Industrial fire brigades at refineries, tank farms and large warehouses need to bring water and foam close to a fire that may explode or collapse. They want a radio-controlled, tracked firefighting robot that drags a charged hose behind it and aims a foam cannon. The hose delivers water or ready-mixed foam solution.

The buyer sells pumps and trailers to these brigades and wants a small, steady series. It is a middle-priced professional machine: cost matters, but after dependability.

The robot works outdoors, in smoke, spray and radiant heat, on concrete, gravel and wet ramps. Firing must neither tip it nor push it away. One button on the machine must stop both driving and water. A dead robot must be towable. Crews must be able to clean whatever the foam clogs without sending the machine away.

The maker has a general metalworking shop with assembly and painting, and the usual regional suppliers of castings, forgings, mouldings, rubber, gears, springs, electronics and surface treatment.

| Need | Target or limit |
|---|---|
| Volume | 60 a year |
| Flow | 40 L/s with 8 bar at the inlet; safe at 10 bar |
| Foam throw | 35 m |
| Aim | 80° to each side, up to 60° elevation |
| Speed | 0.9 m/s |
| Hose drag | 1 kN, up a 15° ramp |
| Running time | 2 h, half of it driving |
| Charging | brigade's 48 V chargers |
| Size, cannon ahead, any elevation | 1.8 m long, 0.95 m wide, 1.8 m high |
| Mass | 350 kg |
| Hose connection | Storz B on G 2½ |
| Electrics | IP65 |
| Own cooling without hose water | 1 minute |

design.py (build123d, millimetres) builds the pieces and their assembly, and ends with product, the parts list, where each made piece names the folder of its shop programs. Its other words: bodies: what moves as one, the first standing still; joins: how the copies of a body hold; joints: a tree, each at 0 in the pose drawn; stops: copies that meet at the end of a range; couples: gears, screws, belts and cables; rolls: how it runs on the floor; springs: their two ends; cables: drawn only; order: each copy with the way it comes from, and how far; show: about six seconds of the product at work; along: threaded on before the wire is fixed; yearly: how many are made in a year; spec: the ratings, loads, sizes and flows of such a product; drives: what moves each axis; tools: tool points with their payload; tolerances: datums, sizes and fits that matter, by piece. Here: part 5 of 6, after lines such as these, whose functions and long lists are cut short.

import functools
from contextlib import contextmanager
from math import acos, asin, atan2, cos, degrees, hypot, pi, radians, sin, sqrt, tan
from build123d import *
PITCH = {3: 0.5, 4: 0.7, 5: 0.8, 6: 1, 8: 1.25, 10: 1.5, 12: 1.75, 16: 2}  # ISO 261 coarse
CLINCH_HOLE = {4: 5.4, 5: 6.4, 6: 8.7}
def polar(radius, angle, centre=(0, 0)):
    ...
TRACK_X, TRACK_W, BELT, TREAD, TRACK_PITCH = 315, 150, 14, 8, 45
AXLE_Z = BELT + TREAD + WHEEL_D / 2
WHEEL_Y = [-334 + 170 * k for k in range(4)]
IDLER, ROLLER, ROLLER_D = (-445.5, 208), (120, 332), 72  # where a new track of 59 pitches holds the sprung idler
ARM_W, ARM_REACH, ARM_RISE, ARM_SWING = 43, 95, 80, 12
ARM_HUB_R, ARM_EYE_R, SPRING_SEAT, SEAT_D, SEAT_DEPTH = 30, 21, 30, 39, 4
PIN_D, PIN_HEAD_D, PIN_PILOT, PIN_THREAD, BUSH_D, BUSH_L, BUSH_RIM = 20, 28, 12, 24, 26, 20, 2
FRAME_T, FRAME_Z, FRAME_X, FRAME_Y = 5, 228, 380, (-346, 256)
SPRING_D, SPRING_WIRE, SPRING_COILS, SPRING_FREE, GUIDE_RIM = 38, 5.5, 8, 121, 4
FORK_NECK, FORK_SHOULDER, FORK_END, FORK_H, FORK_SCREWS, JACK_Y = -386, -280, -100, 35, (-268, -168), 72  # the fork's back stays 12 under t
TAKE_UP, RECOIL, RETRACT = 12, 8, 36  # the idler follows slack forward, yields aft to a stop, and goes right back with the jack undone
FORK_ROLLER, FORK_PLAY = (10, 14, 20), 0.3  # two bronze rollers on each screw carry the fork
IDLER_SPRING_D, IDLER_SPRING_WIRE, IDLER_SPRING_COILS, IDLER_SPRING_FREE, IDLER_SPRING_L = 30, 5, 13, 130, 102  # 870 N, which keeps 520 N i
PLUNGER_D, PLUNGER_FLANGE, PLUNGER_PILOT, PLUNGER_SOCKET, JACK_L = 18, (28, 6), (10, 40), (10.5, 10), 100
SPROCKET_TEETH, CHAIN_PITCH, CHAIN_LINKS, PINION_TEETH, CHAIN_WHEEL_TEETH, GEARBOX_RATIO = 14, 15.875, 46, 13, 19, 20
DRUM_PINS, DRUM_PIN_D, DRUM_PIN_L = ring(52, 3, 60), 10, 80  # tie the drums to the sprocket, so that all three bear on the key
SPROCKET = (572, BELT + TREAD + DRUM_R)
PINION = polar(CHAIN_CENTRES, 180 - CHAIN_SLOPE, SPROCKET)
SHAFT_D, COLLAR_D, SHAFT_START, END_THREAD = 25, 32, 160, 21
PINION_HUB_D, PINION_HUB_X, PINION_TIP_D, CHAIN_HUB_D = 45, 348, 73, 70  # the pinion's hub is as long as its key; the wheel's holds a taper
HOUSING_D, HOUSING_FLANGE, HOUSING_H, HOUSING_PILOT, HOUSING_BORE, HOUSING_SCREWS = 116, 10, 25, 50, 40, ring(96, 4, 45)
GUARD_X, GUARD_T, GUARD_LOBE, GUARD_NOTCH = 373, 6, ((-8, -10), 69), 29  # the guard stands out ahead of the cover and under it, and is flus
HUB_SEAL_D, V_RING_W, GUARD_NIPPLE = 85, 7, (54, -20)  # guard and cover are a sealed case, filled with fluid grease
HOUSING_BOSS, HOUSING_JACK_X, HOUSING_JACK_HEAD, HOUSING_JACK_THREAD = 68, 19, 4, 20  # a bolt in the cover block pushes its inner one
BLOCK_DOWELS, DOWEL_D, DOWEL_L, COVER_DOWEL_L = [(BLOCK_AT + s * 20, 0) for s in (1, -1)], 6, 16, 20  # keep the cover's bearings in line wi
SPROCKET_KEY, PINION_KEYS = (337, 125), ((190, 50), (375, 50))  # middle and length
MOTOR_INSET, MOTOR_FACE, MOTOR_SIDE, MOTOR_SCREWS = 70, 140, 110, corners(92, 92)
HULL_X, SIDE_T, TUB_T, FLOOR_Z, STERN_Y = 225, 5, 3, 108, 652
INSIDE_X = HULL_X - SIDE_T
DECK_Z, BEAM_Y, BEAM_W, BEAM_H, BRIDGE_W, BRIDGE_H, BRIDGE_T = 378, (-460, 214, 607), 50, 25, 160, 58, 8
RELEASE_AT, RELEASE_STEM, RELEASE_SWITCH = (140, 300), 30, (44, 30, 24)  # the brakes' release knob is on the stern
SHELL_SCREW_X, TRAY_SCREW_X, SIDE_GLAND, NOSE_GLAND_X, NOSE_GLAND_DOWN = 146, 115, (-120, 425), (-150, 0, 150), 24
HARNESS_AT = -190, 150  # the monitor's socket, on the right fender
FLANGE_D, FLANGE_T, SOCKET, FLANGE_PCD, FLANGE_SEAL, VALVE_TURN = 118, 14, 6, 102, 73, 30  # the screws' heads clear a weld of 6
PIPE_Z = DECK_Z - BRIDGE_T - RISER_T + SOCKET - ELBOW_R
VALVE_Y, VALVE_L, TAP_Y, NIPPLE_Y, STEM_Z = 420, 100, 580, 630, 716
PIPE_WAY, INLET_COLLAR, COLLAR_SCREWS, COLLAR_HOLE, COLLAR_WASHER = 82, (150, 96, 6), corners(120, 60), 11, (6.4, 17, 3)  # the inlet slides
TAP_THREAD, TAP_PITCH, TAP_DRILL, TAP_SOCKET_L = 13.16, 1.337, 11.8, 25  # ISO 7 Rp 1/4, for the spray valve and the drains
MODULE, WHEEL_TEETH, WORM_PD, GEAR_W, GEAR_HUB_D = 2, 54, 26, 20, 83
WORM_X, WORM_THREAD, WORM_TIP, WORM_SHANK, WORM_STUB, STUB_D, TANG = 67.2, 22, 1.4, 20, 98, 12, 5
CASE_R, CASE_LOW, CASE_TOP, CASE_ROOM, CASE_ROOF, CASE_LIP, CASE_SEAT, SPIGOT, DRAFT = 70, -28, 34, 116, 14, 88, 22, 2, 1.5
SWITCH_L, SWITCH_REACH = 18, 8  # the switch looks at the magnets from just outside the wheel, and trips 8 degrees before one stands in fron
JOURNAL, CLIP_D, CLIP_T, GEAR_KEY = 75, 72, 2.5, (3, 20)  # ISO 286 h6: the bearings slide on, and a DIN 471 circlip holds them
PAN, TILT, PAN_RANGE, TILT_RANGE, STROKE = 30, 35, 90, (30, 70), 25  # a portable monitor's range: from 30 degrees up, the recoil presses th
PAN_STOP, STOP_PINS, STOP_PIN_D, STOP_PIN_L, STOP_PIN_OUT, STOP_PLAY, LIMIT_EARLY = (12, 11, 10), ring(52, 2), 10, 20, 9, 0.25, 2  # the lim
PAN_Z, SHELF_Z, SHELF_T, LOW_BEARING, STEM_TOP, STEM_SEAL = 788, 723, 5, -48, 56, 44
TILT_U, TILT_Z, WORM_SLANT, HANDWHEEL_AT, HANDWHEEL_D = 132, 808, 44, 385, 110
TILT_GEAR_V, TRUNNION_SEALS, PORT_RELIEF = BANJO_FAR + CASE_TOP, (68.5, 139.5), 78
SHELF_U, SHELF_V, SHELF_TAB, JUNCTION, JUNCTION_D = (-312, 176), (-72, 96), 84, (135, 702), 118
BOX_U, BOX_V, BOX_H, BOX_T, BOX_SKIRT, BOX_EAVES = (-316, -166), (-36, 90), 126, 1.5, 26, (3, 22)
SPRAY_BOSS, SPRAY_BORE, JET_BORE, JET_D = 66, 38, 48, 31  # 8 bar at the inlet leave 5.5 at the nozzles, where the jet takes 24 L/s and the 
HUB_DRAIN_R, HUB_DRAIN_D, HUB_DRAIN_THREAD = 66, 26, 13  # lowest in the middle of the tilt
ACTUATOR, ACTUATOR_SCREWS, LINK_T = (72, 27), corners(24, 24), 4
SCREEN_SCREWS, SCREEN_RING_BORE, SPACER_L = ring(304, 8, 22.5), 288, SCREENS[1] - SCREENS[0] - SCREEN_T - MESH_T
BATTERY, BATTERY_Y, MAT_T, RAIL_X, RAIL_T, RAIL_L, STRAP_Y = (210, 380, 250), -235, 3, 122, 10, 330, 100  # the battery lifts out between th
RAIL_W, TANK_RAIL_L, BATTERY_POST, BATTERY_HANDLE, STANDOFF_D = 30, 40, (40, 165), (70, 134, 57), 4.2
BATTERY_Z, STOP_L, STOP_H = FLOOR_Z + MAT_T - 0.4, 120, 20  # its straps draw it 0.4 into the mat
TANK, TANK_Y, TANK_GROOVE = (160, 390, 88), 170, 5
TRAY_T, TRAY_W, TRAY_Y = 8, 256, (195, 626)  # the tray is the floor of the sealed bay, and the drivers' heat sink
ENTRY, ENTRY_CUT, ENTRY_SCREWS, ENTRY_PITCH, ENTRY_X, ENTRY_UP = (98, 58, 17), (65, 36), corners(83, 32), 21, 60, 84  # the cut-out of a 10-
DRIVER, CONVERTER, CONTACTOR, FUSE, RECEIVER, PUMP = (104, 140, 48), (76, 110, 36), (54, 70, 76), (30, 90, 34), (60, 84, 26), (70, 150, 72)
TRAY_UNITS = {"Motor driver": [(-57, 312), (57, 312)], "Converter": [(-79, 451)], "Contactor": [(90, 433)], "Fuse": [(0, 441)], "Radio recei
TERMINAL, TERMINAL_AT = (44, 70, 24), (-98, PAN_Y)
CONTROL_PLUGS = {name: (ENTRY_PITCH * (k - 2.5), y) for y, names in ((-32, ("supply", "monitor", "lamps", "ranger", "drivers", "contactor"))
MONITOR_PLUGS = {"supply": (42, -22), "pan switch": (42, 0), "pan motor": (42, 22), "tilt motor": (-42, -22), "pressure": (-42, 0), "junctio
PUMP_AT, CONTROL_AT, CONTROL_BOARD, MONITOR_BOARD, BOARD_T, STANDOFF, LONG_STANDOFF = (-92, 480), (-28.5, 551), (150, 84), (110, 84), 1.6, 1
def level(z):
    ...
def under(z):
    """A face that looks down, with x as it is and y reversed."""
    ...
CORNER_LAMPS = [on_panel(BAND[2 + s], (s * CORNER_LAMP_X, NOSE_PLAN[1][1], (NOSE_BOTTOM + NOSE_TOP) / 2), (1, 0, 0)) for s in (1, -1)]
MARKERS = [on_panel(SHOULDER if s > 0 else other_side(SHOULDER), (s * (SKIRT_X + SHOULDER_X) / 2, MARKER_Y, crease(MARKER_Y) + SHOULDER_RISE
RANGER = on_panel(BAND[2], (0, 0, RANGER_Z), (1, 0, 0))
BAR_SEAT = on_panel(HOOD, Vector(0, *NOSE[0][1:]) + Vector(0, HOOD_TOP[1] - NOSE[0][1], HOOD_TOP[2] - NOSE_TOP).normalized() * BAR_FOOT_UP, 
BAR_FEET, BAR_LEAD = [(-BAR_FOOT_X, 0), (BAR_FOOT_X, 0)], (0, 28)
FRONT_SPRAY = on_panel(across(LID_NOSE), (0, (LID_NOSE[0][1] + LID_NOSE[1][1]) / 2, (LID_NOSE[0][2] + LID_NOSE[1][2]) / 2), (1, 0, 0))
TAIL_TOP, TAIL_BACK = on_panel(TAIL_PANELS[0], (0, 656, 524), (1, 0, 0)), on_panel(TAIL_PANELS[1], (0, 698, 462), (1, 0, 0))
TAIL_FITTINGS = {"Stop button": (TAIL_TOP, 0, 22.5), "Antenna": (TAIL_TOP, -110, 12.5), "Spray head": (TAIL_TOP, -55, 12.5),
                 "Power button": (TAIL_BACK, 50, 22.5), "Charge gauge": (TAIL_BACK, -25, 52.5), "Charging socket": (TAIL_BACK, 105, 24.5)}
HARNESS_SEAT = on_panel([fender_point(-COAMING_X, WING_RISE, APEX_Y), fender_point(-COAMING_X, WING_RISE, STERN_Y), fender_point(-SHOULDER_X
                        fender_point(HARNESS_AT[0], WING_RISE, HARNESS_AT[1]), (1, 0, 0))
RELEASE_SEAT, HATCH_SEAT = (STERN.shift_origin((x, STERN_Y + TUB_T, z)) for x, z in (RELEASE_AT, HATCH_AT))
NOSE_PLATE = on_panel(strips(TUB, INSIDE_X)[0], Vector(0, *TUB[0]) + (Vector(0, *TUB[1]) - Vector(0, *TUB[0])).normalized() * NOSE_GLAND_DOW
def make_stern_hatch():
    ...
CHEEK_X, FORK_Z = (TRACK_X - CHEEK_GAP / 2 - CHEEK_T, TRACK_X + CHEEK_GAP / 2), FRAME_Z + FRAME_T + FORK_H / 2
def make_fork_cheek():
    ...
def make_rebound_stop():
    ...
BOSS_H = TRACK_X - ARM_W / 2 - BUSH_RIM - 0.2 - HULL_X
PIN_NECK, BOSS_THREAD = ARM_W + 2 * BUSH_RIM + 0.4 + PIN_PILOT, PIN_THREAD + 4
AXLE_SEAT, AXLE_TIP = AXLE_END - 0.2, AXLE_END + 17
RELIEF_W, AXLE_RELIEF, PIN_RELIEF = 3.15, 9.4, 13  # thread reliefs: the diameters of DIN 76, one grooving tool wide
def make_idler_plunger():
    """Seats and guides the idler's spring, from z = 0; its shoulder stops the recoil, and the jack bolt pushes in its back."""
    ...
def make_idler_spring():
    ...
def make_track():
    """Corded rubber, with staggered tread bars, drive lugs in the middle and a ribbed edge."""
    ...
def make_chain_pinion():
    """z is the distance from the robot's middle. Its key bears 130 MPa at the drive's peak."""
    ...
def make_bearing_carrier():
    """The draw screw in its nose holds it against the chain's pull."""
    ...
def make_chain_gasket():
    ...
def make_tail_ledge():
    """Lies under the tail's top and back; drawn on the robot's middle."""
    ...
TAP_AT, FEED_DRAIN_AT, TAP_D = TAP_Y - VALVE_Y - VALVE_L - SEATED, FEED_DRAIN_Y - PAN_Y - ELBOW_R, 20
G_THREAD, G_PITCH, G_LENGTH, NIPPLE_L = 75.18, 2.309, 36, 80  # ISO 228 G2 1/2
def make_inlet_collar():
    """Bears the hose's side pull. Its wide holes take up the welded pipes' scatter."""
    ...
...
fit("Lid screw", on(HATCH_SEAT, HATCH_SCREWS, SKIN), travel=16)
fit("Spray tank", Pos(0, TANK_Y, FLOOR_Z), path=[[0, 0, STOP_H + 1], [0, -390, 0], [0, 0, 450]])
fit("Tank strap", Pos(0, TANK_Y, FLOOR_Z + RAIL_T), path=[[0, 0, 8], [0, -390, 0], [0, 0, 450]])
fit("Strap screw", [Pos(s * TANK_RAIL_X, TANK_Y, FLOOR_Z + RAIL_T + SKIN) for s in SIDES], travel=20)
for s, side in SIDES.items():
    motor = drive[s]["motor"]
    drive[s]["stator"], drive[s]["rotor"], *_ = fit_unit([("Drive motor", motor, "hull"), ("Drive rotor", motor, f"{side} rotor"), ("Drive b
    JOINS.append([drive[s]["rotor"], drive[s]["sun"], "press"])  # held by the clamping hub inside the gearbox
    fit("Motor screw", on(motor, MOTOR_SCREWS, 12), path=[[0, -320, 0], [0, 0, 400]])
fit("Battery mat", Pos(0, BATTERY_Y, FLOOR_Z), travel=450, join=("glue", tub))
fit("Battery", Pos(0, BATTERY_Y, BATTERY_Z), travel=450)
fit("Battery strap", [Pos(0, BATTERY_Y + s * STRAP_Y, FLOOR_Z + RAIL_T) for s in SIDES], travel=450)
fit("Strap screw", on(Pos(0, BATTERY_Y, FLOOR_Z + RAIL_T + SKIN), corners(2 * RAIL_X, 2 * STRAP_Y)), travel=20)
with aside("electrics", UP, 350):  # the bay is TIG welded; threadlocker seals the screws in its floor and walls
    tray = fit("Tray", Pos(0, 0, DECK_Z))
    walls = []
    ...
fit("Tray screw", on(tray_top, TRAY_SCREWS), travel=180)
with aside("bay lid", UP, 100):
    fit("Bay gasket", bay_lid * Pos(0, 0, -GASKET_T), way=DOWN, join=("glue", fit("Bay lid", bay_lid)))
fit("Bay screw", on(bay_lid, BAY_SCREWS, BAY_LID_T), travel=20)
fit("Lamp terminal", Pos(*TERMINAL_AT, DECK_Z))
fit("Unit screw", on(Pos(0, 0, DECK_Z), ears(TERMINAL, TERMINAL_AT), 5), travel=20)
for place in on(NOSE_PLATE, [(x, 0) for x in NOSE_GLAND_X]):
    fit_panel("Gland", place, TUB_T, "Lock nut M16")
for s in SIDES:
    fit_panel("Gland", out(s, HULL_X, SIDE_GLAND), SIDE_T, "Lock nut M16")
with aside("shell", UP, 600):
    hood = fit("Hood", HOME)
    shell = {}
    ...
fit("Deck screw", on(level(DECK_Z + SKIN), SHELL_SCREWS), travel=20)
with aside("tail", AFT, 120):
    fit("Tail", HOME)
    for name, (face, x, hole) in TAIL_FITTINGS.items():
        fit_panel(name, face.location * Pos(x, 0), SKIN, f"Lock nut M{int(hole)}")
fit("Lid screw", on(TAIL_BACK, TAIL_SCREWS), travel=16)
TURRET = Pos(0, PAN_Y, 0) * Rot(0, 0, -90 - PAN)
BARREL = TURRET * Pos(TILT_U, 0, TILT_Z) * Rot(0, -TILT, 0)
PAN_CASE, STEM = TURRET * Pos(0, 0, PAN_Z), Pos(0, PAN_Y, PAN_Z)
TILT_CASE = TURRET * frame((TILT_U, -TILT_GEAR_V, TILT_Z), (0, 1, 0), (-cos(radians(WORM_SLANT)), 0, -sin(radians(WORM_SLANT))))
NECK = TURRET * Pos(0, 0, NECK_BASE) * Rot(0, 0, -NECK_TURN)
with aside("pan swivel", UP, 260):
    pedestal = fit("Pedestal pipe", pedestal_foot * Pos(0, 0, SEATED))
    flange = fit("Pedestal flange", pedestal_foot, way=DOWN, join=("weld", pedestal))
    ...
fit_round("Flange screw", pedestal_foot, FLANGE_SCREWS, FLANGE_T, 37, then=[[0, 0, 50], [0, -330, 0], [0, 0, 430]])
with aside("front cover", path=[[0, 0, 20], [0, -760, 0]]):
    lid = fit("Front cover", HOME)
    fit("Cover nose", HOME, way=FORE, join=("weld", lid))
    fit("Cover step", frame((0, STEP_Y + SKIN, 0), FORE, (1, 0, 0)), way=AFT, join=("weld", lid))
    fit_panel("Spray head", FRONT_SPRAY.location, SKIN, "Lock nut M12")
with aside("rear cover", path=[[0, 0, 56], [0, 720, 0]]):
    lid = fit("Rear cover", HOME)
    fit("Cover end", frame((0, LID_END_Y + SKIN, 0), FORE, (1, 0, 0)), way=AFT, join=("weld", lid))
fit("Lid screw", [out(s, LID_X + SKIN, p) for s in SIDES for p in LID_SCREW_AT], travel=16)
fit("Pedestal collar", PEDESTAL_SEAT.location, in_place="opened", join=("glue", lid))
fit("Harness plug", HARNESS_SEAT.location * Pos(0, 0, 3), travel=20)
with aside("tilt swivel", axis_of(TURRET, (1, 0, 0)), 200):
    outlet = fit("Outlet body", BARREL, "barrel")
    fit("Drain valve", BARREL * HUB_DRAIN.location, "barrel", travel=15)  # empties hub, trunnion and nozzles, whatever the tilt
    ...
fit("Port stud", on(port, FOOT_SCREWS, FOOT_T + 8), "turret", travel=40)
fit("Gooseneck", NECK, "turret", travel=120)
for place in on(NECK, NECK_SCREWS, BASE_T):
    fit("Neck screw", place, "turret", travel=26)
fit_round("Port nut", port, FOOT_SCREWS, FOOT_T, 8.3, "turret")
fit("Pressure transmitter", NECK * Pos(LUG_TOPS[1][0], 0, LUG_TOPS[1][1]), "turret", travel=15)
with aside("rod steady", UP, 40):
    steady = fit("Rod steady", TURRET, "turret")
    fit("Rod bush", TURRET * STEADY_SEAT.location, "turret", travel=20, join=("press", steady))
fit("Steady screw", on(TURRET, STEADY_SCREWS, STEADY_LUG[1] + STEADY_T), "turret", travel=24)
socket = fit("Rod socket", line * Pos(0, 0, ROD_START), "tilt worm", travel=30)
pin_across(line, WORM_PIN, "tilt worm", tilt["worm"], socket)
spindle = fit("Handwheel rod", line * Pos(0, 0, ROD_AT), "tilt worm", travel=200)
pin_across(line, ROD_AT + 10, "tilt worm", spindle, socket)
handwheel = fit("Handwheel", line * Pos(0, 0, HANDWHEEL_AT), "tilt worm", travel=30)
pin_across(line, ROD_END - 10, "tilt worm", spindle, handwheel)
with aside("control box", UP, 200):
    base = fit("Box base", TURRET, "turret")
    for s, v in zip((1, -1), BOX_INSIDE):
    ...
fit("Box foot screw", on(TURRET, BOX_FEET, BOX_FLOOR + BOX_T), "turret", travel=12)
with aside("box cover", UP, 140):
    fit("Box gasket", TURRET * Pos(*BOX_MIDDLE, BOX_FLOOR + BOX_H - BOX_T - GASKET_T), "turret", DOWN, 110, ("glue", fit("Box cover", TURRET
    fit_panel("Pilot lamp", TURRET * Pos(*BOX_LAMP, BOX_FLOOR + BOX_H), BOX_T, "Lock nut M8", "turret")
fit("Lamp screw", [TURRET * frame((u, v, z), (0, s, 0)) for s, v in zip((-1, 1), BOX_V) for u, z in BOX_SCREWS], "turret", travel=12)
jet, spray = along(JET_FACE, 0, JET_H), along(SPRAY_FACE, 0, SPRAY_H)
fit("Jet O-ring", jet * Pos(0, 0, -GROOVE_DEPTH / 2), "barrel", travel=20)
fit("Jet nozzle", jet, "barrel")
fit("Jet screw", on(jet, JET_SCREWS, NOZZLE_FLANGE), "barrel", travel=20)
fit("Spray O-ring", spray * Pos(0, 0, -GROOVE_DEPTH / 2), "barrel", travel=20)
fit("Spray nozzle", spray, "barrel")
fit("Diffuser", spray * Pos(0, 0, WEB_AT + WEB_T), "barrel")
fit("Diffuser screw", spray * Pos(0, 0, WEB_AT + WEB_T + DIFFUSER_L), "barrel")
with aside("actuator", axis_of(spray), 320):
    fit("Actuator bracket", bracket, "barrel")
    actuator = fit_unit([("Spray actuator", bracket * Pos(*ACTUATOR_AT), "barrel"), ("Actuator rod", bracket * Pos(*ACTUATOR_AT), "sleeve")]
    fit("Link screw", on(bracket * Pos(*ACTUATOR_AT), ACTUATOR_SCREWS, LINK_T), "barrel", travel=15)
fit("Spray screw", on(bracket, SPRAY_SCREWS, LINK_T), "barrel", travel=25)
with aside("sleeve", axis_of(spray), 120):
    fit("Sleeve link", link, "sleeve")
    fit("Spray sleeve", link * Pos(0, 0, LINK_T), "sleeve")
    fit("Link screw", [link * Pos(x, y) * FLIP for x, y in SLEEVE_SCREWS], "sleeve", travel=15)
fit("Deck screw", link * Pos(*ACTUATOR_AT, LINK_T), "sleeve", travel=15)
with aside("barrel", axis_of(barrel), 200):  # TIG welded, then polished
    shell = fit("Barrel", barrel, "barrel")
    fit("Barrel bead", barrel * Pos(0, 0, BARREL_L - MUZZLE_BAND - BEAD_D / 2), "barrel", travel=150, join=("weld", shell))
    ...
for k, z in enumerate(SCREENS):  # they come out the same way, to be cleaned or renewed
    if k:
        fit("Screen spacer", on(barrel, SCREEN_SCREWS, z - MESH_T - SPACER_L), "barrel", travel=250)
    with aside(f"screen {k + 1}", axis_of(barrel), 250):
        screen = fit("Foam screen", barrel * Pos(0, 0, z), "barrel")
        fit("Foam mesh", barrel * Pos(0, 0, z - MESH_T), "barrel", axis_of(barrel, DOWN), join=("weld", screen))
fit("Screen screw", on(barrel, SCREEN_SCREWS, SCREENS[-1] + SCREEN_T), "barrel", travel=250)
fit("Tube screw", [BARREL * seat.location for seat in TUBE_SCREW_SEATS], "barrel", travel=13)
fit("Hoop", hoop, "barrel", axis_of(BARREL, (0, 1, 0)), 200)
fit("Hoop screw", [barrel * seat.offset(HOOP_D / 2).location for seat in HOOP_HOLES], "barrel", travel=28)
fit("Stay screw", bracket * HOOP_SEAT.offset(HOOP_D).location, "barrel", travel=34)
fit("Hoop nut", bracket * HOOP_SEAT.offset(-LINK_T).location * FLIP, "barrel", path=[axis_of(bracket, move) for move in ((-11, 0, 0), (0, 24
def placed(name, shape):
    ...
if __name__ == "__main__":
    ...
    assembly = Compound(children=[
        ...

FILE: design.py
        *placed("Box base", make_box_base()),  # Box base
        *placed("Box cover", make_box_cover()),  # Box cover
        *placed("Sleeve link", make_sleeve_link()),  # Sleeve link
        *placed("Actuator bracket", make_actuator_bracket()),  # Actuator bracket
        *placed("Jet tube", make_jet_tube()),  # Jet tube
        *placed("Barrel", make_barrel()),  # Barrel
        *placed("Rear band", make_rear_band()),  # Rear band
        *placed("Muzzle band", make_muzzle_band()),  # Muzzle band
        *placed("Barrel bead", make_bead()),  # Barrel bead
        *placed("Spider", make_spider()),  # Spider
        *placed("Foam screen", make_foam_screen()),  # Foam screen
        *placed("Muzzle rim", make_muzzle_rim()),  # Muzzle rim
        *placed("Hoop", make_hoop()),  # Hoop
        *placed("Fork cheek", make_fork_cheek()),  # Fork cheek
        *placed("Rebound stop", make_rebound_stop()),  # Rebound stop
        *placed("Inlet collar", make_inlet_collar()),  # Inlet collar
        *placed("Bay wall", make_bay_wall()),  # Bay wall
        *placed("Bay rim", make_bay_rim()),  # Bay rim
        *placed("Bay gasket", make_bay_gasket()),  # Bay gasket
        *placed("Bay lid", make_bay_lid()),  # Bay lid
        *placed("Pan stop", make_pan_stop()),  # Pan stop
        *placed("Box side", make_box_side()),  # Box side
        *placed("Box gasket", make_box_gasket()),  # Box gasket
        *placed("Jet breaker", make_jet_breaker()),  # Jet breaker
        *placed("Idler spring", make_idler_spring()),  # Idler spring
        *placed("Idler plunger", make_idler_plunger()),  # Idler plunger
        *placed("Chain pinion", make_chain_pinion()),  # Chain pinion
        *placed("Bearing carrier", make_bearing_carrier()),  # Bearing carrier
        *placed("Chain gasket", make_chain_gasket()),  # Chain gasket
        *placed("Tail ledge", make_tail_ledge()),  # Tail ledge
        *placed("Stern hatch", make_stern_hatch()),  # Stern hatch
        *placed("Screen ring", make_screen_ring()),  # Screen ring
        *placed("Block screw", make_cap_screw(8, 20)),  # Block screw
        *placed("Gearbox screw", make_cap_screw(8, 30)),  # Gearbox screw
        *placed("Housing screw", make_cap_screw(8, 25)),  # Housing screw
        *placed("Cover screw", make_cap_screw(8, 60)),  # Cover screw
        *placed("Fork screw", make_shoulder_screw()),  # Fork screw
        *placed("Draw screw", make_cap_screw(8, 20)),  # Draw screw
        *placed("Screen screw", make_cap_screw(5, 50)),  # Screen screw
        *placed("Flange screw", make_cap_screw(8, 35)),  # Flange screw
        *placed("Valve screw", make_cap_screw(8, 25)),  # Valve screw
        *placed("Strap screw", make_cap_screw(8, 10)),  # Strap screw
        *placed("Motor screw", make_cap_screw(8, 25)),  # Motor screw
        *placed("Board screw", make_cap_screw(3, 6)),  # Board screw

        *placed("Unit screw", make_cap_screw(5, 12)),  # Unit screw
        *placed("Deck screw", make_cap_screw(6, 12)),  # Deck screw
        *placed("Tray screw", make_cap_screw(6, 16)),  # Tray screw
        *placed("Foot screw", make_cap_screw(6, 50)),  # Foot screw
        *placed("Boss screw", make_cap_screw(5, 16)),  # Boss screw
        *placed("Trunnion screw", make_cap_screw(6, 18)),  # Trunnion screw
        *placed("Banjo screw", make_cap_screw(6, 90)),  # Banjo screw
        *placed("Case lid screw", make_cap_screw(6, 16)),  # Case lid screw
        *placed("Neck screw", make_cap_screw(6, 25)),  # Neck screw
        *placed("Shelf screw", make_cap_screw(5, 12)),  # Shelf screw
        *placed("Jet screw", make_cap_screw(6, 18)),  # Jet screw
        *placed("Spray screw", make_cap_screw(5, 22)),  # Spray screw
        *placed("Diffuser screw", make_cap_screw(8, 50)),  # Diffuser screw
        *placed("Link screw", make_cap_screw(4, 12)),  # Link screw
        *placed("Collar screw", make_cap_screw(6, 18)),  # Collar screw
        *placed("Entry screw", make_cap_screw(5, 22)),  # Entry screw
        *placed("Bay screw", make_cap_screw(4, 10)),  # Bay screw
        *placed("End screw", make_button_screw(10, 20)),  # End screw
        *placed("Roller screw", make_button_screw(10, 20)),  # Roller screw
        *placed("Plate screw M5", make_button_screw(5, 12)),  # Plate screw M5
        *placed("Plate screw M6", make_button_screw(6, 16)),  # Plate screw M6
        *placed("Plate screw M8", make_button_screw(8, 16)),  # Plate screw M8
        *placed("Lamp screw", make_button_screw(4, 8)),  # Lamp screw
        *placed("Light bar screw", make_button_screw(8, 12)),  # Light bar screw
        *placed("Lid screw", make_button_screw(6, 10)),  # Lid screw
        *placed("Steady screw", make_button_screw(8, 20)),  # Steady screw
        *placed("Box foot screw", make_button_screw(5, 8)),  # Box foot screw
        *placed("Tube screw", make_button_screw(6, 12)),  # Tube screw
        *placed("Hoop screw", make_button_screw(6, 25)),  # Hoop screw
        *placed("Stay screw", make_button_screw(6, 30)),  # Stay screw
        *placed("Jack bolt", make_hex_bolt(10, 16, 6.4, JACK_L)),  # Jack bolt
        *placed("Housing jack", make_hex_bolt(6, 10, HOUSING_JACK_HEAD, 50)),  # Housing jack
        *placed("Jack nut", make_nut(10, 16, 8.4)),  # Jack nut
        *placed("Roller nut", make_nut(16, 24, 14.8, 4.8)),  # Roller nut
        *placed("Housing nut", make_nut(8, 13, 6.8, 2.4)),  # Housing nut
        *placed("Fork nut", make_nut(8, 13, 6.8, 2.4)),  # Fork nut
        *placed("Hoop nut", make_nut(6, 10, 5.2, 1.8)),  # Hoop nut
        *placed("Dowel", make_pin(DOWEL_D, DOWEL_L)),  # Dowel
        *placed("Cover dowel", make_pin(DOWEL_D, COVER_DOWEL_L)),  # Cover dowel
        *placed("Drum pin", make_pin(DRUM_PIN_D, DRUM_PIN_L)),  # Drum pin
        *placed("Stop pin", make_pin(STOP_PIN_D, STOP_PIN_L)),  # Stop pin
        *placed("Port nut", make_nut(8, 13, 6.8)),  # Port nut
        *placed("Port stud", make_stud(8, 35)),  # Port stud
        *placed("Fork washer", make_ring(10.5, 20, 2)),  # Fork washer
        *placed("End washer", make_ring(10.5, 30, 2.5)),  # End washer
        *placed("Collar washer", make_ring(*COLLAR_WASHER)),  # Collar washer
        *placed("Clinch nut M6", make_ring(6, CLINCH_HOLE[6], 0.9, (11, 4))),  # Clinch nut M6
        *placed("Clinch nut M5", make_ring(5, CLINCH_HOLE[5], 0.9, (8.7, 2))),  # Clinch nut M5
        *placed("Clinch nut M4", make_ring(4, CLINCH_HOLE[4], 0.9, (7.9, 2))),  # Clinch nut M4
        *placed("Stand-off", make_ring(3, STANDOFF_D, STANDOFF)),  # Stand-off
        *placed("Long stand-off", make_ring(3, STANDOFF_D, LONG_STANDOFF)),  # Long stand-off
        *placed("Gland", make_gland()),  # Gland
        *placed("Magnet", make_pin(6, 3)),  # Magnet
        *placed("Flange O-ring", make_o_ring(FLANGE_SEAL)),  # Flange O-ring
        *placed("Swivel O-ring", make_o_ring(69)),  # Swivel O-ring
        *placed("Hub O-ring", make_o_ring(HUB_SEAL)),  # Hub O-ring
        *placed("Port O-ring", make_o_ring(PORT_SEAL)),  # Port O-ring
        *placed("Jet O-ring", make_o_ring(JET_BORE + 2)),  # Jet O-ring
        *placed("Spray O-ring", make_o_ring(SPRAY_BORE + 2)),  # Spray O-ring
        *placed("Bearing 6003 inner ring", make_inner_ring(6003)),  # Bearing 6003 inner ring
        *placed("Bearing 6003 outer ring", make_outer_ring(6003)),  # Bearing 6003 outer ring
        *placed("Bearing 6004 inner ring", make_inner_ring(6004)),  # Bearing 6004 inner ring
        *placed("Bearing 6004 outer ring", make_outer_ring(6004)),  # Bearing 6004 outer ring
        *placed("Bearing 6205 inner ring", make_inner_ring(6205)),  # Bearing 6205 inner ring
        *placed("Bearing 6205 outer ring", make_outer_ring(6205)),  # Bearing 6205 outer ring
        *placed("Bearing 6815 inner ring", make_inner_ring(6815)),  # Bearing 6815 inner ring
        *placed("Bearing 6815 outer ring", make_outer_ring(6815)),  # Bearing 6815 outer ring
        *placed("Pan bearing inner ring", make_inner_ring(6815)),  # Pan bearing inner ring
        *placed("Pan bearing outer ring", make_outer_ring(6815)),  # Pan bearing outer ring
        *placed("Bearing 7002 inner ring", make_inner_ring(7002)),  # Bearing 7002 inner ring
        *placed("Bearing 7002 outer ring", make_outer_ring(7002)),  # Bearing 7002 outer ring
        *placed("Axle nut", make_nut(12, 18, 12, 2, 26)),  # Axle nut
        *placed("Weld nut M8", make_ring(8, 11, 4.8, (16, 5))),  # Weld nut M8
        *placed("Weld nut", make_nut(6, 11, 5)),  # Weld nut
        *placed("Lock nut M8", make_nut(8, 12, 3)),  # Lock nut M8
        *placed("Lock nut M12", make_nut(12, 17, 3)),  # Lock nut M12
        *placed("Lock nut M16", make_nut(16, 20, 3)),  # Lock nut M16
        *placed("Lock nut M22", make_nut(22, 28, 3)),  # Lock nut M22
        *placed("Lock nut M24", make_nut(24, 30, 3)),  # Lock nut M24
        *placed("Lock nut M52", make_nut(52, 60, 3)),  # Lock nut M52
        *placed("Pivot bush", make_ring(PIN_D + 0.02, BUSH_D + 0.04, BUSH_L, (32, BUSH_RIM))),  # Pivot bush
        *placed("Rod bush", make_ring(STUB_D + 0.1, STEADY_BUSH + 0.06, 8, (20, 2))),  # Rod bush
        *placed("Shaft seal", make_ring(SHAFT_D - 0.4, HOUSING_BORE + 0.2, 7)),  # Shaft seal
        *placed("Worm seal", make_ring(STUB_D - 0.4, WORM_SEAL_D + 0.2, 7)),  # Worm seal
        *placed("Gearbox key", make_key(PINION_KEYS[0][1])),  # Gearbox key
        *placed("Pinion key", make_key(PINION_KEYS[1][1])),  # Pinion key
        *placed("Sprocket key", make_key(SPROCKET_KEY[1])),  # Sprocket key
        *placed("Wheel key", make_key(GEAR_KEY[1])),  # Wheel key
        *placed("Circlip", make_circlip()),  # Circlip
        *placed("Spring pin", make_pin(4, 20)),  # Spring pin
        *placed("Track", make_track()),  # Track
        *placed("Chain", make_chain()),  # Chain
        *placed("Chain wheel", make_chain_wheel()),  # Chain wheel
        *placed("V-ring", make_v_ring()),  # V-ring
        *placed("Hub seal", make_ring(CHAIN_HUB_D - 0.4, HUB_SEAL_D + 0.3, GUARD_T)),  # Hub seal
        *placed("Eye cap", make_eye_cap()),  # Eye cap
        *placed("Fork roller", make_ring(FORK_ROLLER[0] + 0.04, *FORK_ROLLER[1:])),  # Fork roller
        *placed("Screen spacer", make_ring(5.3, 10, SPACER_L)),  # Screen spacer
        *placed("Drain valve", make_drain_valve()),  # Drain valve
        *placed("Release switch", make_release_switch()),  # Release switch
        *placed("Gearbox", make_gearbox()),  # Gearbox
        *placed("Gearbox output", make_gearbox_output()),  # Gearbox output
        *placed("Gearbox input", make_gearbox_input()),  # Gearbox input
        *placed("Drive motor", make_drive_motor()),  # Drive motor
        *placed("Drive rotor", make_drive_rotor()),  # Drive rotor
        *placed("Drive brake", make_drive_brake()),  # Drive brake
        *placed("Drive encoder", make_drive_encoder()),  # Drive encoder
        *placed("Elbow", make_elbow()),  # Elbow
        *placed("Weld socket", make_ring(TAP_THREAD, TAP_D, TAP_SOCKET_L)),  # Weld socket
        *placed("Main valve", make_main_valve()),  # Main valve
        *placed("Valve ball", make_valve_ball()),  # Valve ball
        *placed("Hose coupling", make_coupling()),  # Hose coupling
        *placed("Spray valve", make_spray_valve()),  # Spray valve
        *placed("Spray tank", make_tank()),  # Spray tank
        *placed("Spray pump", make_pump()),  # Spray pump
        *placed("Battery", make_battery()),  # Battery
        *placed("Motor driver", make_unit(DRIVER, 9)),  # Motor driver
        *placed("Converter", make_unit(CONVERTER, 7)),  # Converter
        *placed("Contactor", make_unit(CONTACTOR)),  # Contactor
        *placed("Fuse", make_unit(FUSE)),  # Fuse
        *placed("Radio receiver", make_unit(RECEIVER)),  # Radio receiver
        *placed("Lamp terminal", make_unit(TERMINAL)),  # Lamp terminal
        *placed("Cable entry", make_cable_entry()),  # Cable entry
        *placed("Foam mesh", make_foam_mesh()),  # Foam mesh
        *placed("Lamp", make_lamp()),  # Lamp
        *placed("Lamp lens", make_lamp_lens()),  # Lamp lens
        *placed("Light bar", make_light_bar()),  # Light bar
        *placed("Light bar reflector", make_bar_reflector()),  # Light bar reflector
        *placed("Ranger", make_fitting(22, 20, [(32, 0), (32, 6), (26, 13), (14, 17)])),  # Ranger
        *placed("Stop button", make_fitting(22, 36, [(30, 0), (30, 16), (40, 20), (40, 30, 4)])),  # Stop button
        *placed("Power button", make_fitting(22, 32, [(26, 0), (26, 4, 1)])),  # Power button
        *placed("Charge gauge", make_fitting(52, 28, [(60, 0), (60, 5, 2)])),  # Charge gauge
        *placed("Charging socket", make_fitting(24, 24, [(34, 0), (34, 20, 2)])),  # Charging socket
        *placed("Harness socket", make_fitting(22, 18, [(28, 0), (28, 3), (20, 3), (20, 15)])),  # Harness socket
        *placed("Harness plug", make_harness_plug()),  # Harness plug
        *placed("Brake release", make_fitting(16, RELEASE_STEM, [(22, 0), (22, 8), (10, 8), (10, 22), (36, 26), (36, 36, 3)])),  # Brake release
        *placed("Antenna", make_fitting(12, 14, [(46, 0), (42, 22), (26, 34)])),  # Antenna
        *placed("Spray head", make_fitting(12, 16, [(20, 0), (20, 8), (12, 10), (12, 20), (18, 24), (18, 26)], 4)),  # Spray head
        *placed("Pilot lamp", make_fitting(8, 14, [(11, 0), (11, 4), (8, 5), (8, 16, 2)])),  # Pilot lamp
        *placed("Reference switch", make_fitting(8, SWITCH_L, [(8, 14), (7, 16)])),  # Reference switch
        *placed("Grease nipple", make_fitting(6, 7, [(8, 0), (8, 4), (4.5, 5), (6.5, 8), (4, 10)])),  # Grease nipple
        *placed("Pan motor", make_gearmotor()),  # Pan motor
        *placed("Pan motor shaft", make_gearmotor_shaft()),  # Pan motor shaft
        *placed("Tilt motor", make_gearmotor()),  # Tilt motor
        *placed("Tilt motor shaft", make_gearmotor_shaft()),  # Tilt motor shaft
        *placed("Handwheel", make_handwheel()),  # Handwheel
        *placed("Pressure transmitter", make_transmitter()),  # Pressure transmitter
        *placed("Junction box", make_junction_box()),  # Junction box
        *placed("Spray actuator", make_actuator()),  # Spray actuator
        *placed("Actuator rod", make_actuator_rod()),  # Actuator rod
    ])

STEEL, STRONG_STEEL, PANEL, SHAFTING, STAINLESS = "mild steel S235", "structural steel S355", "steel DC01", "steel C45", "stainless steel 304"
ALLOY, SHEET_ALLOY, CASTING = "aluminium 6061-T6", "aluminium 5052-H32", "aluminium A356"
RED, CRIMSON, BLACK, SLATE, GREY = "#c8161c paint", "#a8121f paint", "#1b1b1e paint", "#343b42 paint", "#7b8c9b paint"
ANODISED, RUBBER, MIRROR, BRUSHED = "black anodised", "black rubber", "polished stainless steel", "brushed stainless steel"
GEARBOX = "right-angle planetary gearbox 20:1, size 115, hollow keyed output 25"
SERVO = "brushless servo motor 48 V 1500 W, 3000 rpm, 4.8 N m, with spring brake, hand release and encoder, IP65"
VALVE = "swing-out fire ball valve 65, 16 bar, with actuator 24 V 30 W that shuts it from a capacitor when its supply is lost"
PAN_MOTOR, TILT_MOTOR = (f"DC motor 24 V 3.2 A, 60 W at the shaft, 3000 rpm, with {ratio}:1 gearhead and encoder" for ratio in (14, 48))
ACTUATOR_UNIT = "linear actuator 24 V 12 W, 400 N, stroke 25, with limit switches"
PAN_BEARING = "stainless four-point contact ball bearing, sealed, 75 x 95 x 10"
LAMP, LIGHT_BAR = "sealed LED lamp 24 V 3 W", "LED light bar 24 V 30 W, with feet"


def female(d, depth, face=Plane.XY, points=((0, 0),), pitch=None):
    return [{"male": False, "d": d, "pitch": pitch or PITCH[d], "from": face.from_local_coords((*p, 0)), "to": face.from_local_coords((*p, -depth))} for p in points]


def male(d, length, face=Plane.XY, pitch=None):
    return [{**thread, "male": True} for thread in female(d, length, face, pitch=pitch)]


def made(folder, material, finish, threads=None):
    return {"folder": folder, "material": material, "finish": finish, **({"threads": threads} if threads else {})}


def standard(size, finish=None):
    return {"bought": size, **({"finish": finish} if finish else {})}


def bought(what, material, finish, grams, threads=None, **words):
    return {"bought": what, "material": material, "finish": finish, "grams": grams, **({"threads": threads} if threads else {}), **words}


def point(place, *local):
    return [round(v, 3) for v in (place * Pos(*local)).position]


def hinge(name, on_body, moves, place, axis=UP, **words):
    return {"name": name, "type": "hinge", "on": on_body, "moves": moves, "at": point(place, 0, 0, 0), "axis": axis_of(place, axis), **words}


def wheel_hinge(name, on_body, side, centre, **words):
    return hinge(name, on_body, name, upright(side * TRACK_X) * Pos(*centre), **words)


joints, couples, drives, stops, springs = [], [], [], [], []
for s, side in SIDES.items():
    unit = drive[s]
    joints += [wheel_hinge(f"{side} {name}", "hull", s, centre) for name, centre in (("sprocket", SPROCKET), ("pinion", PINION), ("roller", ROLLER))]
    fork, tensioner, spring_line = f"{side} fork", tensioners[s], [[s * TRACK_X, y, FORK_Z] for y in (FORK_END, FORK_END + IDLER_SPRING_L)]
    joints += [{"name": fork, "type": "slide", "on": "hull", "moves": fork, "at": spring_line[0], "axis": AFT, "range": [-TAKE_UP, RECOIL]}, wheel_hinge(f"{side} idler", fork, s, IDLER)]
    stops += [{"joint": fork, "at": at, "between": [tensioner["fork"], tensioner[other]]} for at, other in ((-TAKE_UP, "roller"), (RECOIL, "plunger"))]
    springs.append({"copy": tensioner["spring"], "from": [fork, spring_line[0]], "to": ["hull", spring_line[1]]})
    joints.append(hinge(f"{side} rotor", "hull", f"{side} rotor", unit["motor"]))
    couples += [{"follows": f"{side} pinion", "drive": f"{side} sprocket", "between": [unit["small"], unit["large"]], "belt": unit["chain"]},
                {"follows": f"{side} rotor", "drive": f"{side} pinion", "ratio": GEARBOX_RATIO, "between": [unit["sun"], unit["output"]], "unit": True}]
    carried = {"idler": idlers[s], "roller": rollers[s], **{f"wheel {k}": stations_of[s, k]["wheel"] for k in range(1, len(WHEEL_Y) + 1)}}
    couples += [{"follows": f"{side} {name}", "drive": f"{side} sprocket", "between": [wheel, unit["drum"]], "belt": tracks[s]} for name, wheel in carried.items()]
    drives.append({"joint": f"{side} sprocket", "by": [unit["stator"], unit["rotor"]], "rated": 125, "peak": 300, "speed": 615, "brake": True})
    for k in range(1, len(WHEEL_Y) + 1):
        arm, station = f"{side} arm {k}", stations_of[s, k]
        joints += [wheel_hinge(arm, "hull", s, station["pivot"], range=[-ARM_SWING, 0]), wheel_hinge(f"{side} wheel {k}", arm, s, (station["y"], AXLE_Z))]
        stops += [{"joint": arm, "at": -ARM_SWING, "between": [station["arm"], station["guide"]]}, {"joint": arm, "at": 0, "between": [station["arm"], station["rebound"]]}]
        springs.append({"copy": station["spring"], "from": [arm, [s * TRACK_X, station["y"], AXLE_Z + SPRING_SEAT]], "to": ["hull", [s * TRACK_X, station["y"], FRAME_Z - GUIDE_RIM]]})
joints += [hinge("pan", "hull", "turret", PAN_CASE, range=[PAN - PAN_RANGE, PAN + PAN_RANGE]),
           hinge("tilt", "turret", "barrel", BARREL, (0, -1, 0), range=[angle - TILT for angle in TILT_RANGE]),
           hinge("pan worm", "turret", "pan worm", pan["line"]), hinge("tilt worm", "turret", "tilt worm", tilt["line"]),
           {"name": "spray", "type": "slide", "on": "barrel", "moves": "sleeve", "at": point(spray, 0, 0, 0), "axis": axis_of(spray), "range": [0, STROKE]},
           hinge("valve", "hull", "valve ball", valve * VALVE_SIDE.location, range=[0, 90])]
stops += [{"joint": "pan", "at": PAN + s * PAN_RANGE, "between": [shelf, pan_stop]} for s in (-1, 1)]
stops += [{"joint": "tilt", "at": angle - TILT, "between": [stop_pins[0], case_lid]} for angle in TILT_RANGE]
couples += [{"follows": "pan worm", "drive": "pan", "ratio": WHEEL_TEETH, "between": [pan["worm"], pan_wheel]},
            {"follows": "tilt worm", "drive": "tilt", "ratio": -WHEEL_TEETH, "between": [tilt["worm"], tilt_wheel]}]
drives += [{"joint": "pan", "by": pan["motor"], "rated": 50, "peak": 52, "speed": 24}, {"joint": "tilt", "by": tilt["motor"], "rated": 135, "peak": 155, "speed": 7},
           {"joint": "spray", "by": actuator, "rated": 400, "peak": 400, "speed": 5}, {"joint": "valve", "by": ["Main valve-1", "Valve ball-1"], "rated": 50, "peak": 60, "speed": 12}]


def route(d, corners_at, body="hull", place=HOME):
    """The points of a cable that runs straight from corner to corner, and is bent at over three diameters."""
    spots = [(place * Pos(*p)).position for p in corners_at]
    ways = [(b - a).normalized() for a, b in zip(spots, spots[1:])]
    points = [(spots[0], ways[0])]
    for here, before, after in zip(spots[1:], ways, ways[1:]):
        if (back := 3.4 * d * tan(radians(before.get_angle(after) / 2))) > 0.2:
            points += [(here - before * back, before), (here + after * back, after)]
    return [[body, [round(v, 2) for v in p], [round(v, 4) for v in way]] for p, way in points + [(spots[-1], ways[-1])]]


def cable(d, *runs, finish=RUBBER):
    """Each run is a list of corners on the hull, or (body, place, corners)."""
    return {"d": d, "finish": finish, "through": [p for run in runs for p in (route(d, run) if isinstance(run, list) else route(d, run[2], *run[:2]))]}


def rise(spot, z):
    """From a terminal straight up to a height."""
    return [spot, (*spot[:2], z)]


def drop(spot, z):
    return rise(spot, z)[::-1]


def pole(name, end, x=0, k=0):
    """A terminal of a unit on the tray; end is -1 at its front."""
    (cx, cy), (_, length, h) = TRAY_UNITS[name][k], UNIT_SIZE[name]
    return cx + x, cy + end * (length / 2 - 10), DECK_Z + TRAY_T + h


def plug(name):
    return CONTROL_AT[0] + CONTROL_PLUGS[name][0], CONTROL_AT[1] + CONTROL_PLUGS[name][1], DECK_Z + LONG_STANDOFF + BOARD_T


HIGH, LOW = (DECK_Z + TRAY_T + ENTRY_UP + s * ENTRY_PITCH / 2 for s in (1, -1))


def entry(side, column, z, *ys):
    """Along one way of a cable entry; column 1 is the outer one."""
    return [(side * (ENTRY_X + column * ENTRY_PITCH), y, z) for y in ys]


def lamp_way(x, end=-1):
    return TERMINAL_AT[0] + x, TERMINAL_AT[1] + end * (TERMINAL[1] / 2 - 10), DECK_Z + TERMINAL[2]


def line_of(face, *heights, x=0, y=0):
    return [tuple(face.from_local_coords((x, y, z))) for z in heights]


def from_tail(name, depth, more, beside=0):
    face, x, _ = TAIL_FITTINGS[name]
    return line_of(face, -depth, -depth - more, x=x + beside)


def tail_lead(name, depth, beside, y, turn, way):
    """From a fitting of the tail down in a loop, which lets the tail be drawn back, and up to a way (side, column, z) of an entry.
    The loop goes down at y, and comes up from turn."""
    start, ahead = from_tail(name, depth, 14, beside)
    return [start, *([(ahead[0], y, ahead[2])] if TAIL_FITTINGS[name][0] is TAIL_BACK else []), (ahead[0], y, LOOP_Z), (*turn, LOOP_Z), *entry(*way, turn[1])]


def from_box(name, gland, out_to):
    """From a plug on the monitor board out through a gland."""
    (u, v), (gv, gz) = MONITOR_PLUGS[name], BOX_GLANDS[gland]
    start = BOX_MIDDLE[0] + u, BOX_MIDDLE[1] + v, BOX_FLOOR + STANDOFF + BOARD_T
    return [start, (start[0], start[1], start[2] + 11), (start[0] - 14 * (u > 0), gv, gz), (out_to, gv, gz)]


def turret(*points):
    return "turret", TURRET, points


def on_turret(place, *heights):
    return [tuple((TURRET.inverse() * place * Pos(0, 0, z)).position) for z in heights]


def on_neck(*points):
    return [on_turret(NECK * Pos(x, y), z)[0] for x, y, z in points]


def at_switch(case, turn):
    """A lead that leaves the side of a reference switch."""
    return on_turret(case * SWITCH_SEAT.location * Pos(0, 0, 11) * Rot(0, 0, turn) * Rot(0, 90, 0), 24, 4)


# Rails
#   48 V: battery, 60 Ah, 150 A fuse. Through the contactor to both motor drivers: 40 A each, 100 A peak, on 25 mm2.
#   48 V branch, 15 A fuse, on 2.5 mm2: the charging socket (10 A), and through the power button the converter and the charge gauge.
#   24 V: converter, limited to 15 A. Control board, 12.5 A, with a fuse for each output; from it the monitor board, 7 A, through socket and harness.
#   24 V held: behind a diode, 2200 uF keep processor and radio receiver alive for 0.2 s. If a short in the harness pulls the 24 V down, the processor
#   drops the monitor's relays, for power and for CAN, and leaves them off; the contactor has a switch of its own, so the robot drives on.
# Drives, brakes, sensors and stops
#   Track motors, their brakes and encoders: the motor driver of that side, each by a cable of its own. The drivers hang on the control board's CAN.
#   Stop button: in series with the contactor's coil, the monitor's relays and the main valve. It cuts all drives, the spring brakes fall, and the valve shuts itself.
#   Release switch: in series with the stop button, and read by the processor. While the knob holds the brakes off, nothing drives and no water flows.
#   Main valve, spray valve, pump and lamps: switched outputs of the control board. Ranger: its analogue input. Radio receiver: CAN.
#   Pan motor, tilt motor, spray actuator: bridges of the monitor board, which also reads the encoders, limit switches and pressure, and homes each axis at one end.
#   The spray actuator and the tilt switch are wired through the junction box.
#   A dead robot is towed by the eyes of its hull sides, with the knob on the stern pulled to lift both brakes.
# Apart from the supply's single leads, one cable holds all the cores of its unit. Plugs, ties and the grommets of the lamps' leads are not drawn
RED_LEAD, HOSE, STERN_GAP, LOOP_Z, UNDER_BEAM, UNDER_LID = "red rubber", "#2a5db0 plastic", 642, 392, 334, 500
POSTS = [(x, BATTERY_Y + BATTERY_POST[1], BATTERY_Z + BATTERY[2] + 16) for x in (BATTERY_POST[0], -BATTERY_POST[0])]
cables = [
    cable(10, [*rise(POSTS[0], HIGH), *entry(1, 0, HIGH, 0, 250), (0, 310, HIGH), *drop(pole("Fuse", -1), HIGH)], finish=RED_LEAD),
    cable(10, [*rise(pole("Fuse", 1, 6), UNDER_LID), *drop(pole("Contactor", 1, 8), UNDER_LID)], finish=RED_LEAD),
    *(cable(10, [*rise(pole("Contactor", -1, s * 18), UNDER_LID), *drop(pole("Motor driver", 1, -s * 37, k), UNDER_LID)], finish=RED_LEAD) for k, s in enumerate((-1, 1))),
    cable(10, [*rise(POSTS[1], HIGH), *entry(-1, 0, HIGH, 0), *drop(pole("Motor driver", 1, -3), HIGH)]),
    cable(10, [*rise(pole("Motor driver", 1, 17), 469), *drop(pole("Motor driver", 1, -17, 1), 469)]),
    cable(4, [*rise(pole("Motor driver", 1, -43), 452), *drop(pole("Converter", 1, -24), 452)]),
    cable(4, [*tail_lead("Power button", 32, -4, 652, (12, 652), (1, -1, HIGH)), *entry(1, -1, HIGH, 580), (-9, 510, 466), *drop(pole("Fuse", 1, -9), 466)], finish=RED_LEAD),
    cable(4, [*tail_lead("Power button", 32, 4, 652, (87, 652), (1, 0, HIGH)), *entry(1, 0, HIGH, 570), (-20, 540, 494), *drop(pole("Converter", 1, -12), 494)], finish=RED_LEAD),
    cable(4, [*tail_lead("Charge gauge", 28, 14, 655, (-39, 655), (-1, -1, HIGH)), *entry(-1, -1, HIGH, 575), (-72, 545, 462), *drop(pole("Converter", 1, 10), 462)]),
    cable(4, [*tail_lead("Charging socket", 24, -5, 659, (70, 659), (1, 1, HIGH)), *entry(1, 1, HIGH, 545), (10, 500, 442), *drop(pole("Fuse", 1, -3), 442)], finish=RED_LEAD),
    cable(4, [*tail_lead("Charging socket", 24, 5, 659, (100, 631), (1, 1, LOW)), *entry(1, 1, LOW, 580), (114, 510, 476), (114, 440, 476), (116, 400, 476), *drop(pole("Motor driver", 1, 43, 1), 476)]),
    cable(7, [*rise(pole("Converter", -1, -2), 448), *drop(plug("supply"), 448)]),
    cable(4, [*tail_lead("Stop button", 36, 0, 648, (-24, 631), (-1, -1, LOW)), *drop(plug("stop"), LOW)]),
    cable(4, [*rise(plug("release"), 440), *entry(1, 0, LOW, 548, STERN_GAP), (ENTRY_X, STERN_GAP, 318), (90, 630, 308), (RELEASE_AT[0] - RELEASE_SWITCH[0] / 2, 630, 308)]),
    cable(4, [*rise(plug("contactor"), 484), *drop(pole("Contactor", 1, -14), 484)]),
    cable(4, [*rise(plug("drivers"), 432), (-20, 490, 440), (-10, 390, 446), (-10, 330, 452), *drop(pole("Motor driver", -1, 30), 452)]),
    cable(4, [*rise(pole("Motor driver", -1, 42), 450), *drop(pole("Motor driver", -1, -42, 1), 450)]),
    cable(4, [*rise(plug("receiver"), 430), *drop(pole("Radio receiver", 1, -14), 430)]),
    cable(3, [*tail_lead("Antenna", 14, 0, 652, (-81, 652), (-1, 1, HIGH)), *entry(-1, 1, HIGH, 584), (-50, 574, 502), *drop(pole("Radio receiver", 1, 14), 502)]),
    cable(5, [*rise(plug("main valve"), 448), *entry(1, -1, LOW, 572, STERN_GAP), (ENTRY_X - ENTRY_PITCH, STERN_GAP, 338), *drop((120, VALVE_Y + VALVE_L / 2, PIPE_Z + 50), 338)]),
    cable(4, [*rise(plug("spray valve"), LOW), *entry(-1, 0, LOW, STERN_GAP), (-ENTRY_X, STERN_GAP, 308), (-140, 590, 300), (-140, 540, PIPE_Z), (-96, 540, PIPE_Z)]),
    cable(5, [*rise(plug("pump"), LOW), *entry(-1, 1, LOW, STERN_GAP), (-ENTRY_X - ENTRY_PITCH, STERN_GAP, 320), (-140, 590, 320), (-140, 375, 342), (PUMP_AT[0], 375, 342), (PUMP_AT[0], PUMP_AT[1] - PUMP[1] / 2, 342)]),
    cable(5, [*rise(plug("lamps"), LOW), (-69, 400, LOW), (-69, 330, LOW), *entry(-1, -1, LOW, 270, 188), *drop(lamp_way(0, 1), LOW)]),
    cable(4, [*line_of(RANGER, -20, -26), *line_of(NOSE_PLATE, 28, -22), (150, -494, 330), (168, -440, 330), (168, -60, 330), (122, -30, 350), (122, -24, 440), (60, 40, LOW), (60, 140, LOW),
              *entry(1, -1, LOW, 185, 270), (69, 330, LOW), (69, 382, LOW), (30, 410, LOW), (30, 490, LOW), *drop(plug("ranger"), LOW)]),
    cable(5, [*line_of(BAR_SEAT, 0, -22, y=BAR_LEAD[1]), (-130, -490, 410), (-130, -40, 434), *drop(lamp_way(0), 434)]),
]
for k, (s, side) in enumerate(((-1, "right"), (1, "left"))):
    x, top, face = s * (INSIDE_X - MOTOR_INSET), PINION[1] + MOTOR_SIDE / 2, PINION[0] - MOTOR_FACE
    cables += [
        cable(11, [*rise((x, 168, top), 300), (s * (ENTRY_X + ENTRY_PITCH), 168, 385), *entry(s, 1, HIGH, 168), *drop(pole("Motor driver", 1, s * 24, k), HIGH)], finish="orange rubber"),
        cable(5, [*rise((x, face - MOTOR_L - BRAKE_L / 2, top - 5), 296), *entry(s, 1, 296, 181), *entry(s, 1, LOW, 181), *drop(pole("Motor driver", -1, s * 24, k), LOW)]),
        cable(6, [*rise((x, face - MOTOR_L - BRAKE_L - ENCODER_L / 2, PINION[1] + 33), 284), *entry(s, 0, 284, 178), *entry(s, 0, LOW, 178), *drop(pole("Motor driver", -1, s * 3, k), LOW)]),
        cable(5, [(lever := (x - s * BRAKE_LEVER, face - MOTOR_L - 10, PINION[1])), (lever[0], 330, lever[2]), *([(64, 330, lever[2])] if s < 0 else []), (69 + 5 * s, 545, lever[2]), *line_of(RELEASE_SEAT, -62, -30, x=-4 * s)]),
        cable(4, [*line_of(CORNER_LAMPS[1 - k], 0, -22), (s * 200, -594, 318), *line_of(NOSE_PLATE, 44, -40, x=s * 150), (s * 160, -440, 340), (s * 160, -70, 340), (s * 114, -36, 350), (s * 114, -30, 424), *drop(lamp_way(s * 7, -1), 424)]),
        cable(4, [*line_of(MARKERS[1 - k], 0, -26), (s * 280, *SIDE_GLAND), (s * 190, *SIDE_GLAND), (s * 190, SIDE_GLAND[0], 358), (s * 120, SIDE_GLAND[0], 358), (s * 120, SIDE_GLAND[0], 444), (s * 120, -36, 444), *drop(lamp_way(s * 14), 444)]),
    ]

# Cooling spray: solenoid valve to tank, tank to pump, pump to both heads. The tee at the pump, the hose clips and the
# push-in couplings, which free the hoses of front cover and tail, are not drawn
TANK_END, PUMP_END, PUMP_Z = TANK_Y + TANK[1] / 2 + 14, PUMP_AT[1] + PUMP[1] / 2, DECK_Z - PUMP[2] / 2
cables += [cable(8, run, finish=HOSE) for run in (
    [point(tapping, 0, 0, 69), (-170, TAP_Y, PIPE_Z), (-150, 470, 190), (-50, 440, FLOOR_Z + 66), (-50, TANK_END, FLOOR_Z + 66)],
    [(-50, TANK_END, FLOOR_Z + 30), (-50, 425, FLOOR_Z + 30), (-175, 480, 200), (-175, 520, PUMP_Z), (PUMP_AT[0] - PUMP[0] / 2, 520, PUMP_Z)],
    [(-78, PUMP_END, UNDER_BEAM), (-78, 585, UNDER_BEAM), (-50, STERN_GAP, UNDER_BEAM), (-50, STERN_GAP, 390), (-66, 676, 428), *from_tail("Spray head", 16, 42)[::-1]],
    [(-104, PUMP_END, UNDER_BEAM), (-104, STERN_GAP, UNDER_BEAM), (-104, STERN_GAP, 410), (-142, 625, 450), (-142, 200, 490), (-130, 0, 500), (-130, -380, 446), *line_of(FRONT_SPRAY, -58, -16)])]

# The monitor: the harness is plugged in on the fender, so that the covers come off freely, and hangs in a loop behind the pedestal, 480 long where the pan's ends need 340
TILT_LEAD, BEHIND_LID = tuple(Vector(on_turret(PLACES["Tilt motor"][0], 40)[0]) - Vector(0, GEARMOTOR_D / 2, 0)), -TILT_GEAR_V + CASE_LOW - 22
HARNESS_LOOP = [(HARNESS_AT[0], 190, 642), (-160, 290, 642), *((*polar(length, 105, point(TURRET, *SHELF_GLAND, 0)[:2]), z) for length, z in ((130, 642), (30, 660)))]
JUNCTION_V, ON_SHELF = SHELF_V[1] + SHELF_T + 10, BOX_FLOOR + 5
cables += [
    cable(8, [*rise(plug("monitor"), HIGH), *entry(-1, -1, HIGH, 400, 156), *entry(-1, -1, 345, 156), (HARNESS_AT[0], 156, 345), (HARNESS_AT[0], 158, 410), *line_of(HARNESS_SEAT, -50, -18)]),
    cable(8, [*line_of(HARNESS_SEAT, PLUG_L + 3, PLUG_L + 30), *HARNESS_LOOP], turret((*SHELF_GLAND, SHELF_Z - 26), (*SHELF_GLAND, 756), (-128, -64, 756), *from_box("supply", 3, -110)[::-1])),
    cable(6, turret(*from_box("pan motor", 5, -116), (-116, 110, PAN_Z), (-WORM_X - GEARMOTOR_D / 2, 130, PAN_Z))),
    cable(4, turret(*from_box("pan switch", 4, -126), (-126, 20, 736), (-90, -26, 734), (-56, -50, 734), (-22, -74, 738), *at_switch(PAN_CASE, 180))),
    cable(6, turret(*from_box("tilt motor", 0, -118), (-84, -48, 822), (-20, -76, 822), (54, -130, 816), (54, BEHIND_LID, 812), (TILT_LEAD[0], BEHIND_LID, TILT_LEAD[2]), TILT_LEAD)),
    cable(4, turret(*from_box("pressure", 1, -120), (-84, 12, 820), *on_neck((-52, -52, 22), (-33, -25, 62), (-36, -20, 116), (-48, -3, 136)), *on_turret(PLACES["Pressure transmitter"][0] * TRANSMITTER_AXIS.location * Pos(0, 0, 34) * Rot(-90, 0, 0), 19))),
    cable(3, turret((*BOX_LAMP, BOX_FLOOR + BOX_H - 14), (*BOX_LAMP, 812), *drop((BOX_MIDDLE[0], BOX_MIDDLE[1] + MONITOR_PLUGS["pilot lamp"][1], BOX_FLOOR + STANDOFF + BOARD_T), 812))),
    cable(7, turret(*from_box("junction", 2, -112), (-112, 84, ON_SHELF), (10, 84, ON_SHELF), (36, JUNCTION_V, ON_SHELF), (56, JUNCTION_V, JUNCTION[1]), (JUNCTION[0] - JUNCTION_D / 2 + 6, JUNCTION_V, JUNCTION[1]))),
    cable(4, turret((JUNCTION[0], SHELF_V[1] + SHELF_T, 664), (JUNCTION[0], 76, 664), (72, 60, 714), (76, 0, 730), (70, -90, 760), *((u, -140, z) for u, z in (polar(79, angle, (TILT_U, TILT_Z)) for angle in (-140, -108, -76))), *at_switch(TILT_CASE, 90))),
    cable(5, turret((JUNCTION[0], JUNCTION_V, JUNCTION[1] + JUNCTION_D / 2 - 6), (JUNCTION[0], JUNCTION_V, 760)), ("barrel", BARREL, [(0, ACTUATOR[0], -8), (0, ACTUATOR[0], ACTUATOR[1] - ACTUATOR_D / 2)])),
]

product = {
    "name": "Tracked firefighting robot with foam cannon",
    "yearly": 60,
    "pieces": {
        "Tub": made("tub", STEEL, RED),
        "Hull side": made("hull_side", STRONG_STEEL, BLACK),
        "Floor rail": made("floor_rail", STEEL, BLACK),
        "Battery stop": made("battery_stop", STEEL, BLACK),
        "Tank rail": made("tank_rail", STEEL, BLACK),
        "Bridge": made("bridge", STEEL, BLACK),
        "Beam": made("beam", STEEL, BLACK),
        "Left track frame": made("left_track_frame", STRONG_STEEL, BLACK),
        "Right track frame": made("right_track_frame", STRONG_STEEL, BLACK),
        "Frame rib": made("frame_rib", STRONG_STEEL, BLACK),
        "Pivot boss": made("pivot_boss", STEEL, BLACK, female(16, BOSS_THREAD, level(BOSS_H - PIN_PILOT))),
        "Spring guide": made("spring_guide", STEEL, BLACK),
        "Jack lug": made("jack_lug", STEEL, BLACK, female(10, RAIL_T, level(RAIL_T).shift_origin((0, FORK_H / 2, RAIL_T)))),
        "Wheel": made("wheel", "PA6-GF30", "black plastic"),
        "Axle": made("axle", SHAFTING, "zinc steel", [thread for end in (level(-AXLE_SEAT - RELIEF_W), under(AXLE_SEAT + RELIEF_W)) for thread in male(12, AXLE_TIP - AXLE_SEAT - RELIEF_W, end)]),
        "Swing arm": made("swing_arm", ALLOY, ANODISED),
        "Idler fork": made("idler_fork", ALLOY, ANODISED),
        "Pivot pin": made("pivot_pin", SHAFTING, "zinc steel", male(16, PIN_THREAD - RELIEF_W, level(-RELIEF_W))),
        "Spring": made("spring", "spring steel", BLACK),
        "Top roller": made("top_roller", ALLOY, ANODISED),
        "Roller axle": made("roller_axle", SHAFTING, "zinc steel"),
        "Side plate": made("side_plate", SHEET_ALLOY, GREY),
        "Sprocket": made("sprocket", ALLOY, ANODISED),
        "Sprocket drum": made("sprocket_drum", ALLOY, ANODISED),
        "Sprocket shaft": made("sprocket_shaft", SHAFTING, "blackened steel"),
        "Pinion shaft": made("pinion_shaft", SHAFTING, "blackened steel"),
        "Bearing housing": made("bearing_housing", ALLOY, ANODISED),
        "Cover block": made("cover_block", ALLOY, ANODISED),
        "Chain guard": made("chain_guard", SHEET_ALLOY, BLACK),
        "Chain cover": made("chain_cover", ALLOY, GREY),
        "Nose band": made("nose_band", PANEL, RED),
        "Hood": made("hood", PANEL, RED),
        "Hood corner": made("hood_corner", PANEL, RED),
        "Fender end": made("fender_end", PANEL, RED),
        "Tail": made("tail", PANEL, RED),
        "Left front fender": made("left_front_fender", PANEL, RED),
        "Right front fender": made("right_front_fender", PANEL, RED),
        "Left rear fender": made("left_rear_fender", PANEL, RED),
        "Right rear fender": made("right_rear_fender", PANEL, RED),
        "Left coaming": made("left_coaming", PANEL, RED),
        "Right coaming": made("right_coaming", PANEL, RED),
        "Front cover": made("front_cover", PANEL, SLATE),
        "Cover nose": made("cover_nose", PANEL, SLATE),
        "Cover step": made("cover_step", PANEL, SLATE),
        "Rear cover": made("rear_cover", PANEL, SLATE),
        "Cover end": made("cover_end", PANEL, SLATE),
        "Pedestal collar": made("pedestal_collar", "rubber EPDM", RUBBER),
        "Battery mat": made("battery_mat", "rubber EPDM", RUBBER),
        "Pipe flange": made("pipe_flange", STAINLESS, "stainless steel"),
        "Riser flange": made("riser_flange", STAINLESS, "stainless steel"),
        "Pedestal flange": made("pedestal_flange", STAINLESS, BLACK),
        "Pedestal pipe": made("pedestal_pipe", STAINLESS, BLACK),
        "Feed pipe": made("feed_pipe", STAINLESS, "stainless steel"),
        "Inlet pipe": made("inlet_pipe", STAINLESS, "stainless steel"),
        "Inlet nipple": made("inlet_nipple", STAINLESS, "stainless steel", male(G_THREAD, G_LENGTH - 6, level(NIPPLE_L), G_PITCH)),
        "Battery strap": made("battery_strap", PANEL, "zinc steel"),
        "Tank strap": made("tank_strap", PANEL, "zinc steel"),
        "Tray": made("tray", SHEET_ALLOY, "aluminium"),
        "Control board": made("control_board", "FR4", "green plastic"),
        "Monitor board": made("monitor_board", "FR4", "green plastic"),
        "Swivel case": made("swivel_case", CASTING, CRIMSON),
        "Gooseneck": made("gooseneck", CASTING, CRIMSON),
        "Outlet body": made("outlet_body", CASTING, CRIMSON, female(TAP_THREAD, HUB_DRAIN_THREAD, HUB_DRAIN, pitch=TAP_PITCH)),
        "Worm wheel": made("worm_wheel", "phosphor bronze", "bronze"),
        "Worm": made("worm", STAINLESS, "stainless steel"),
        "Worm cap": made("worm_cap", ALLOY, CRIMSON),
        "Case lid": made("case_lid", ALLOY, CRIMSON),
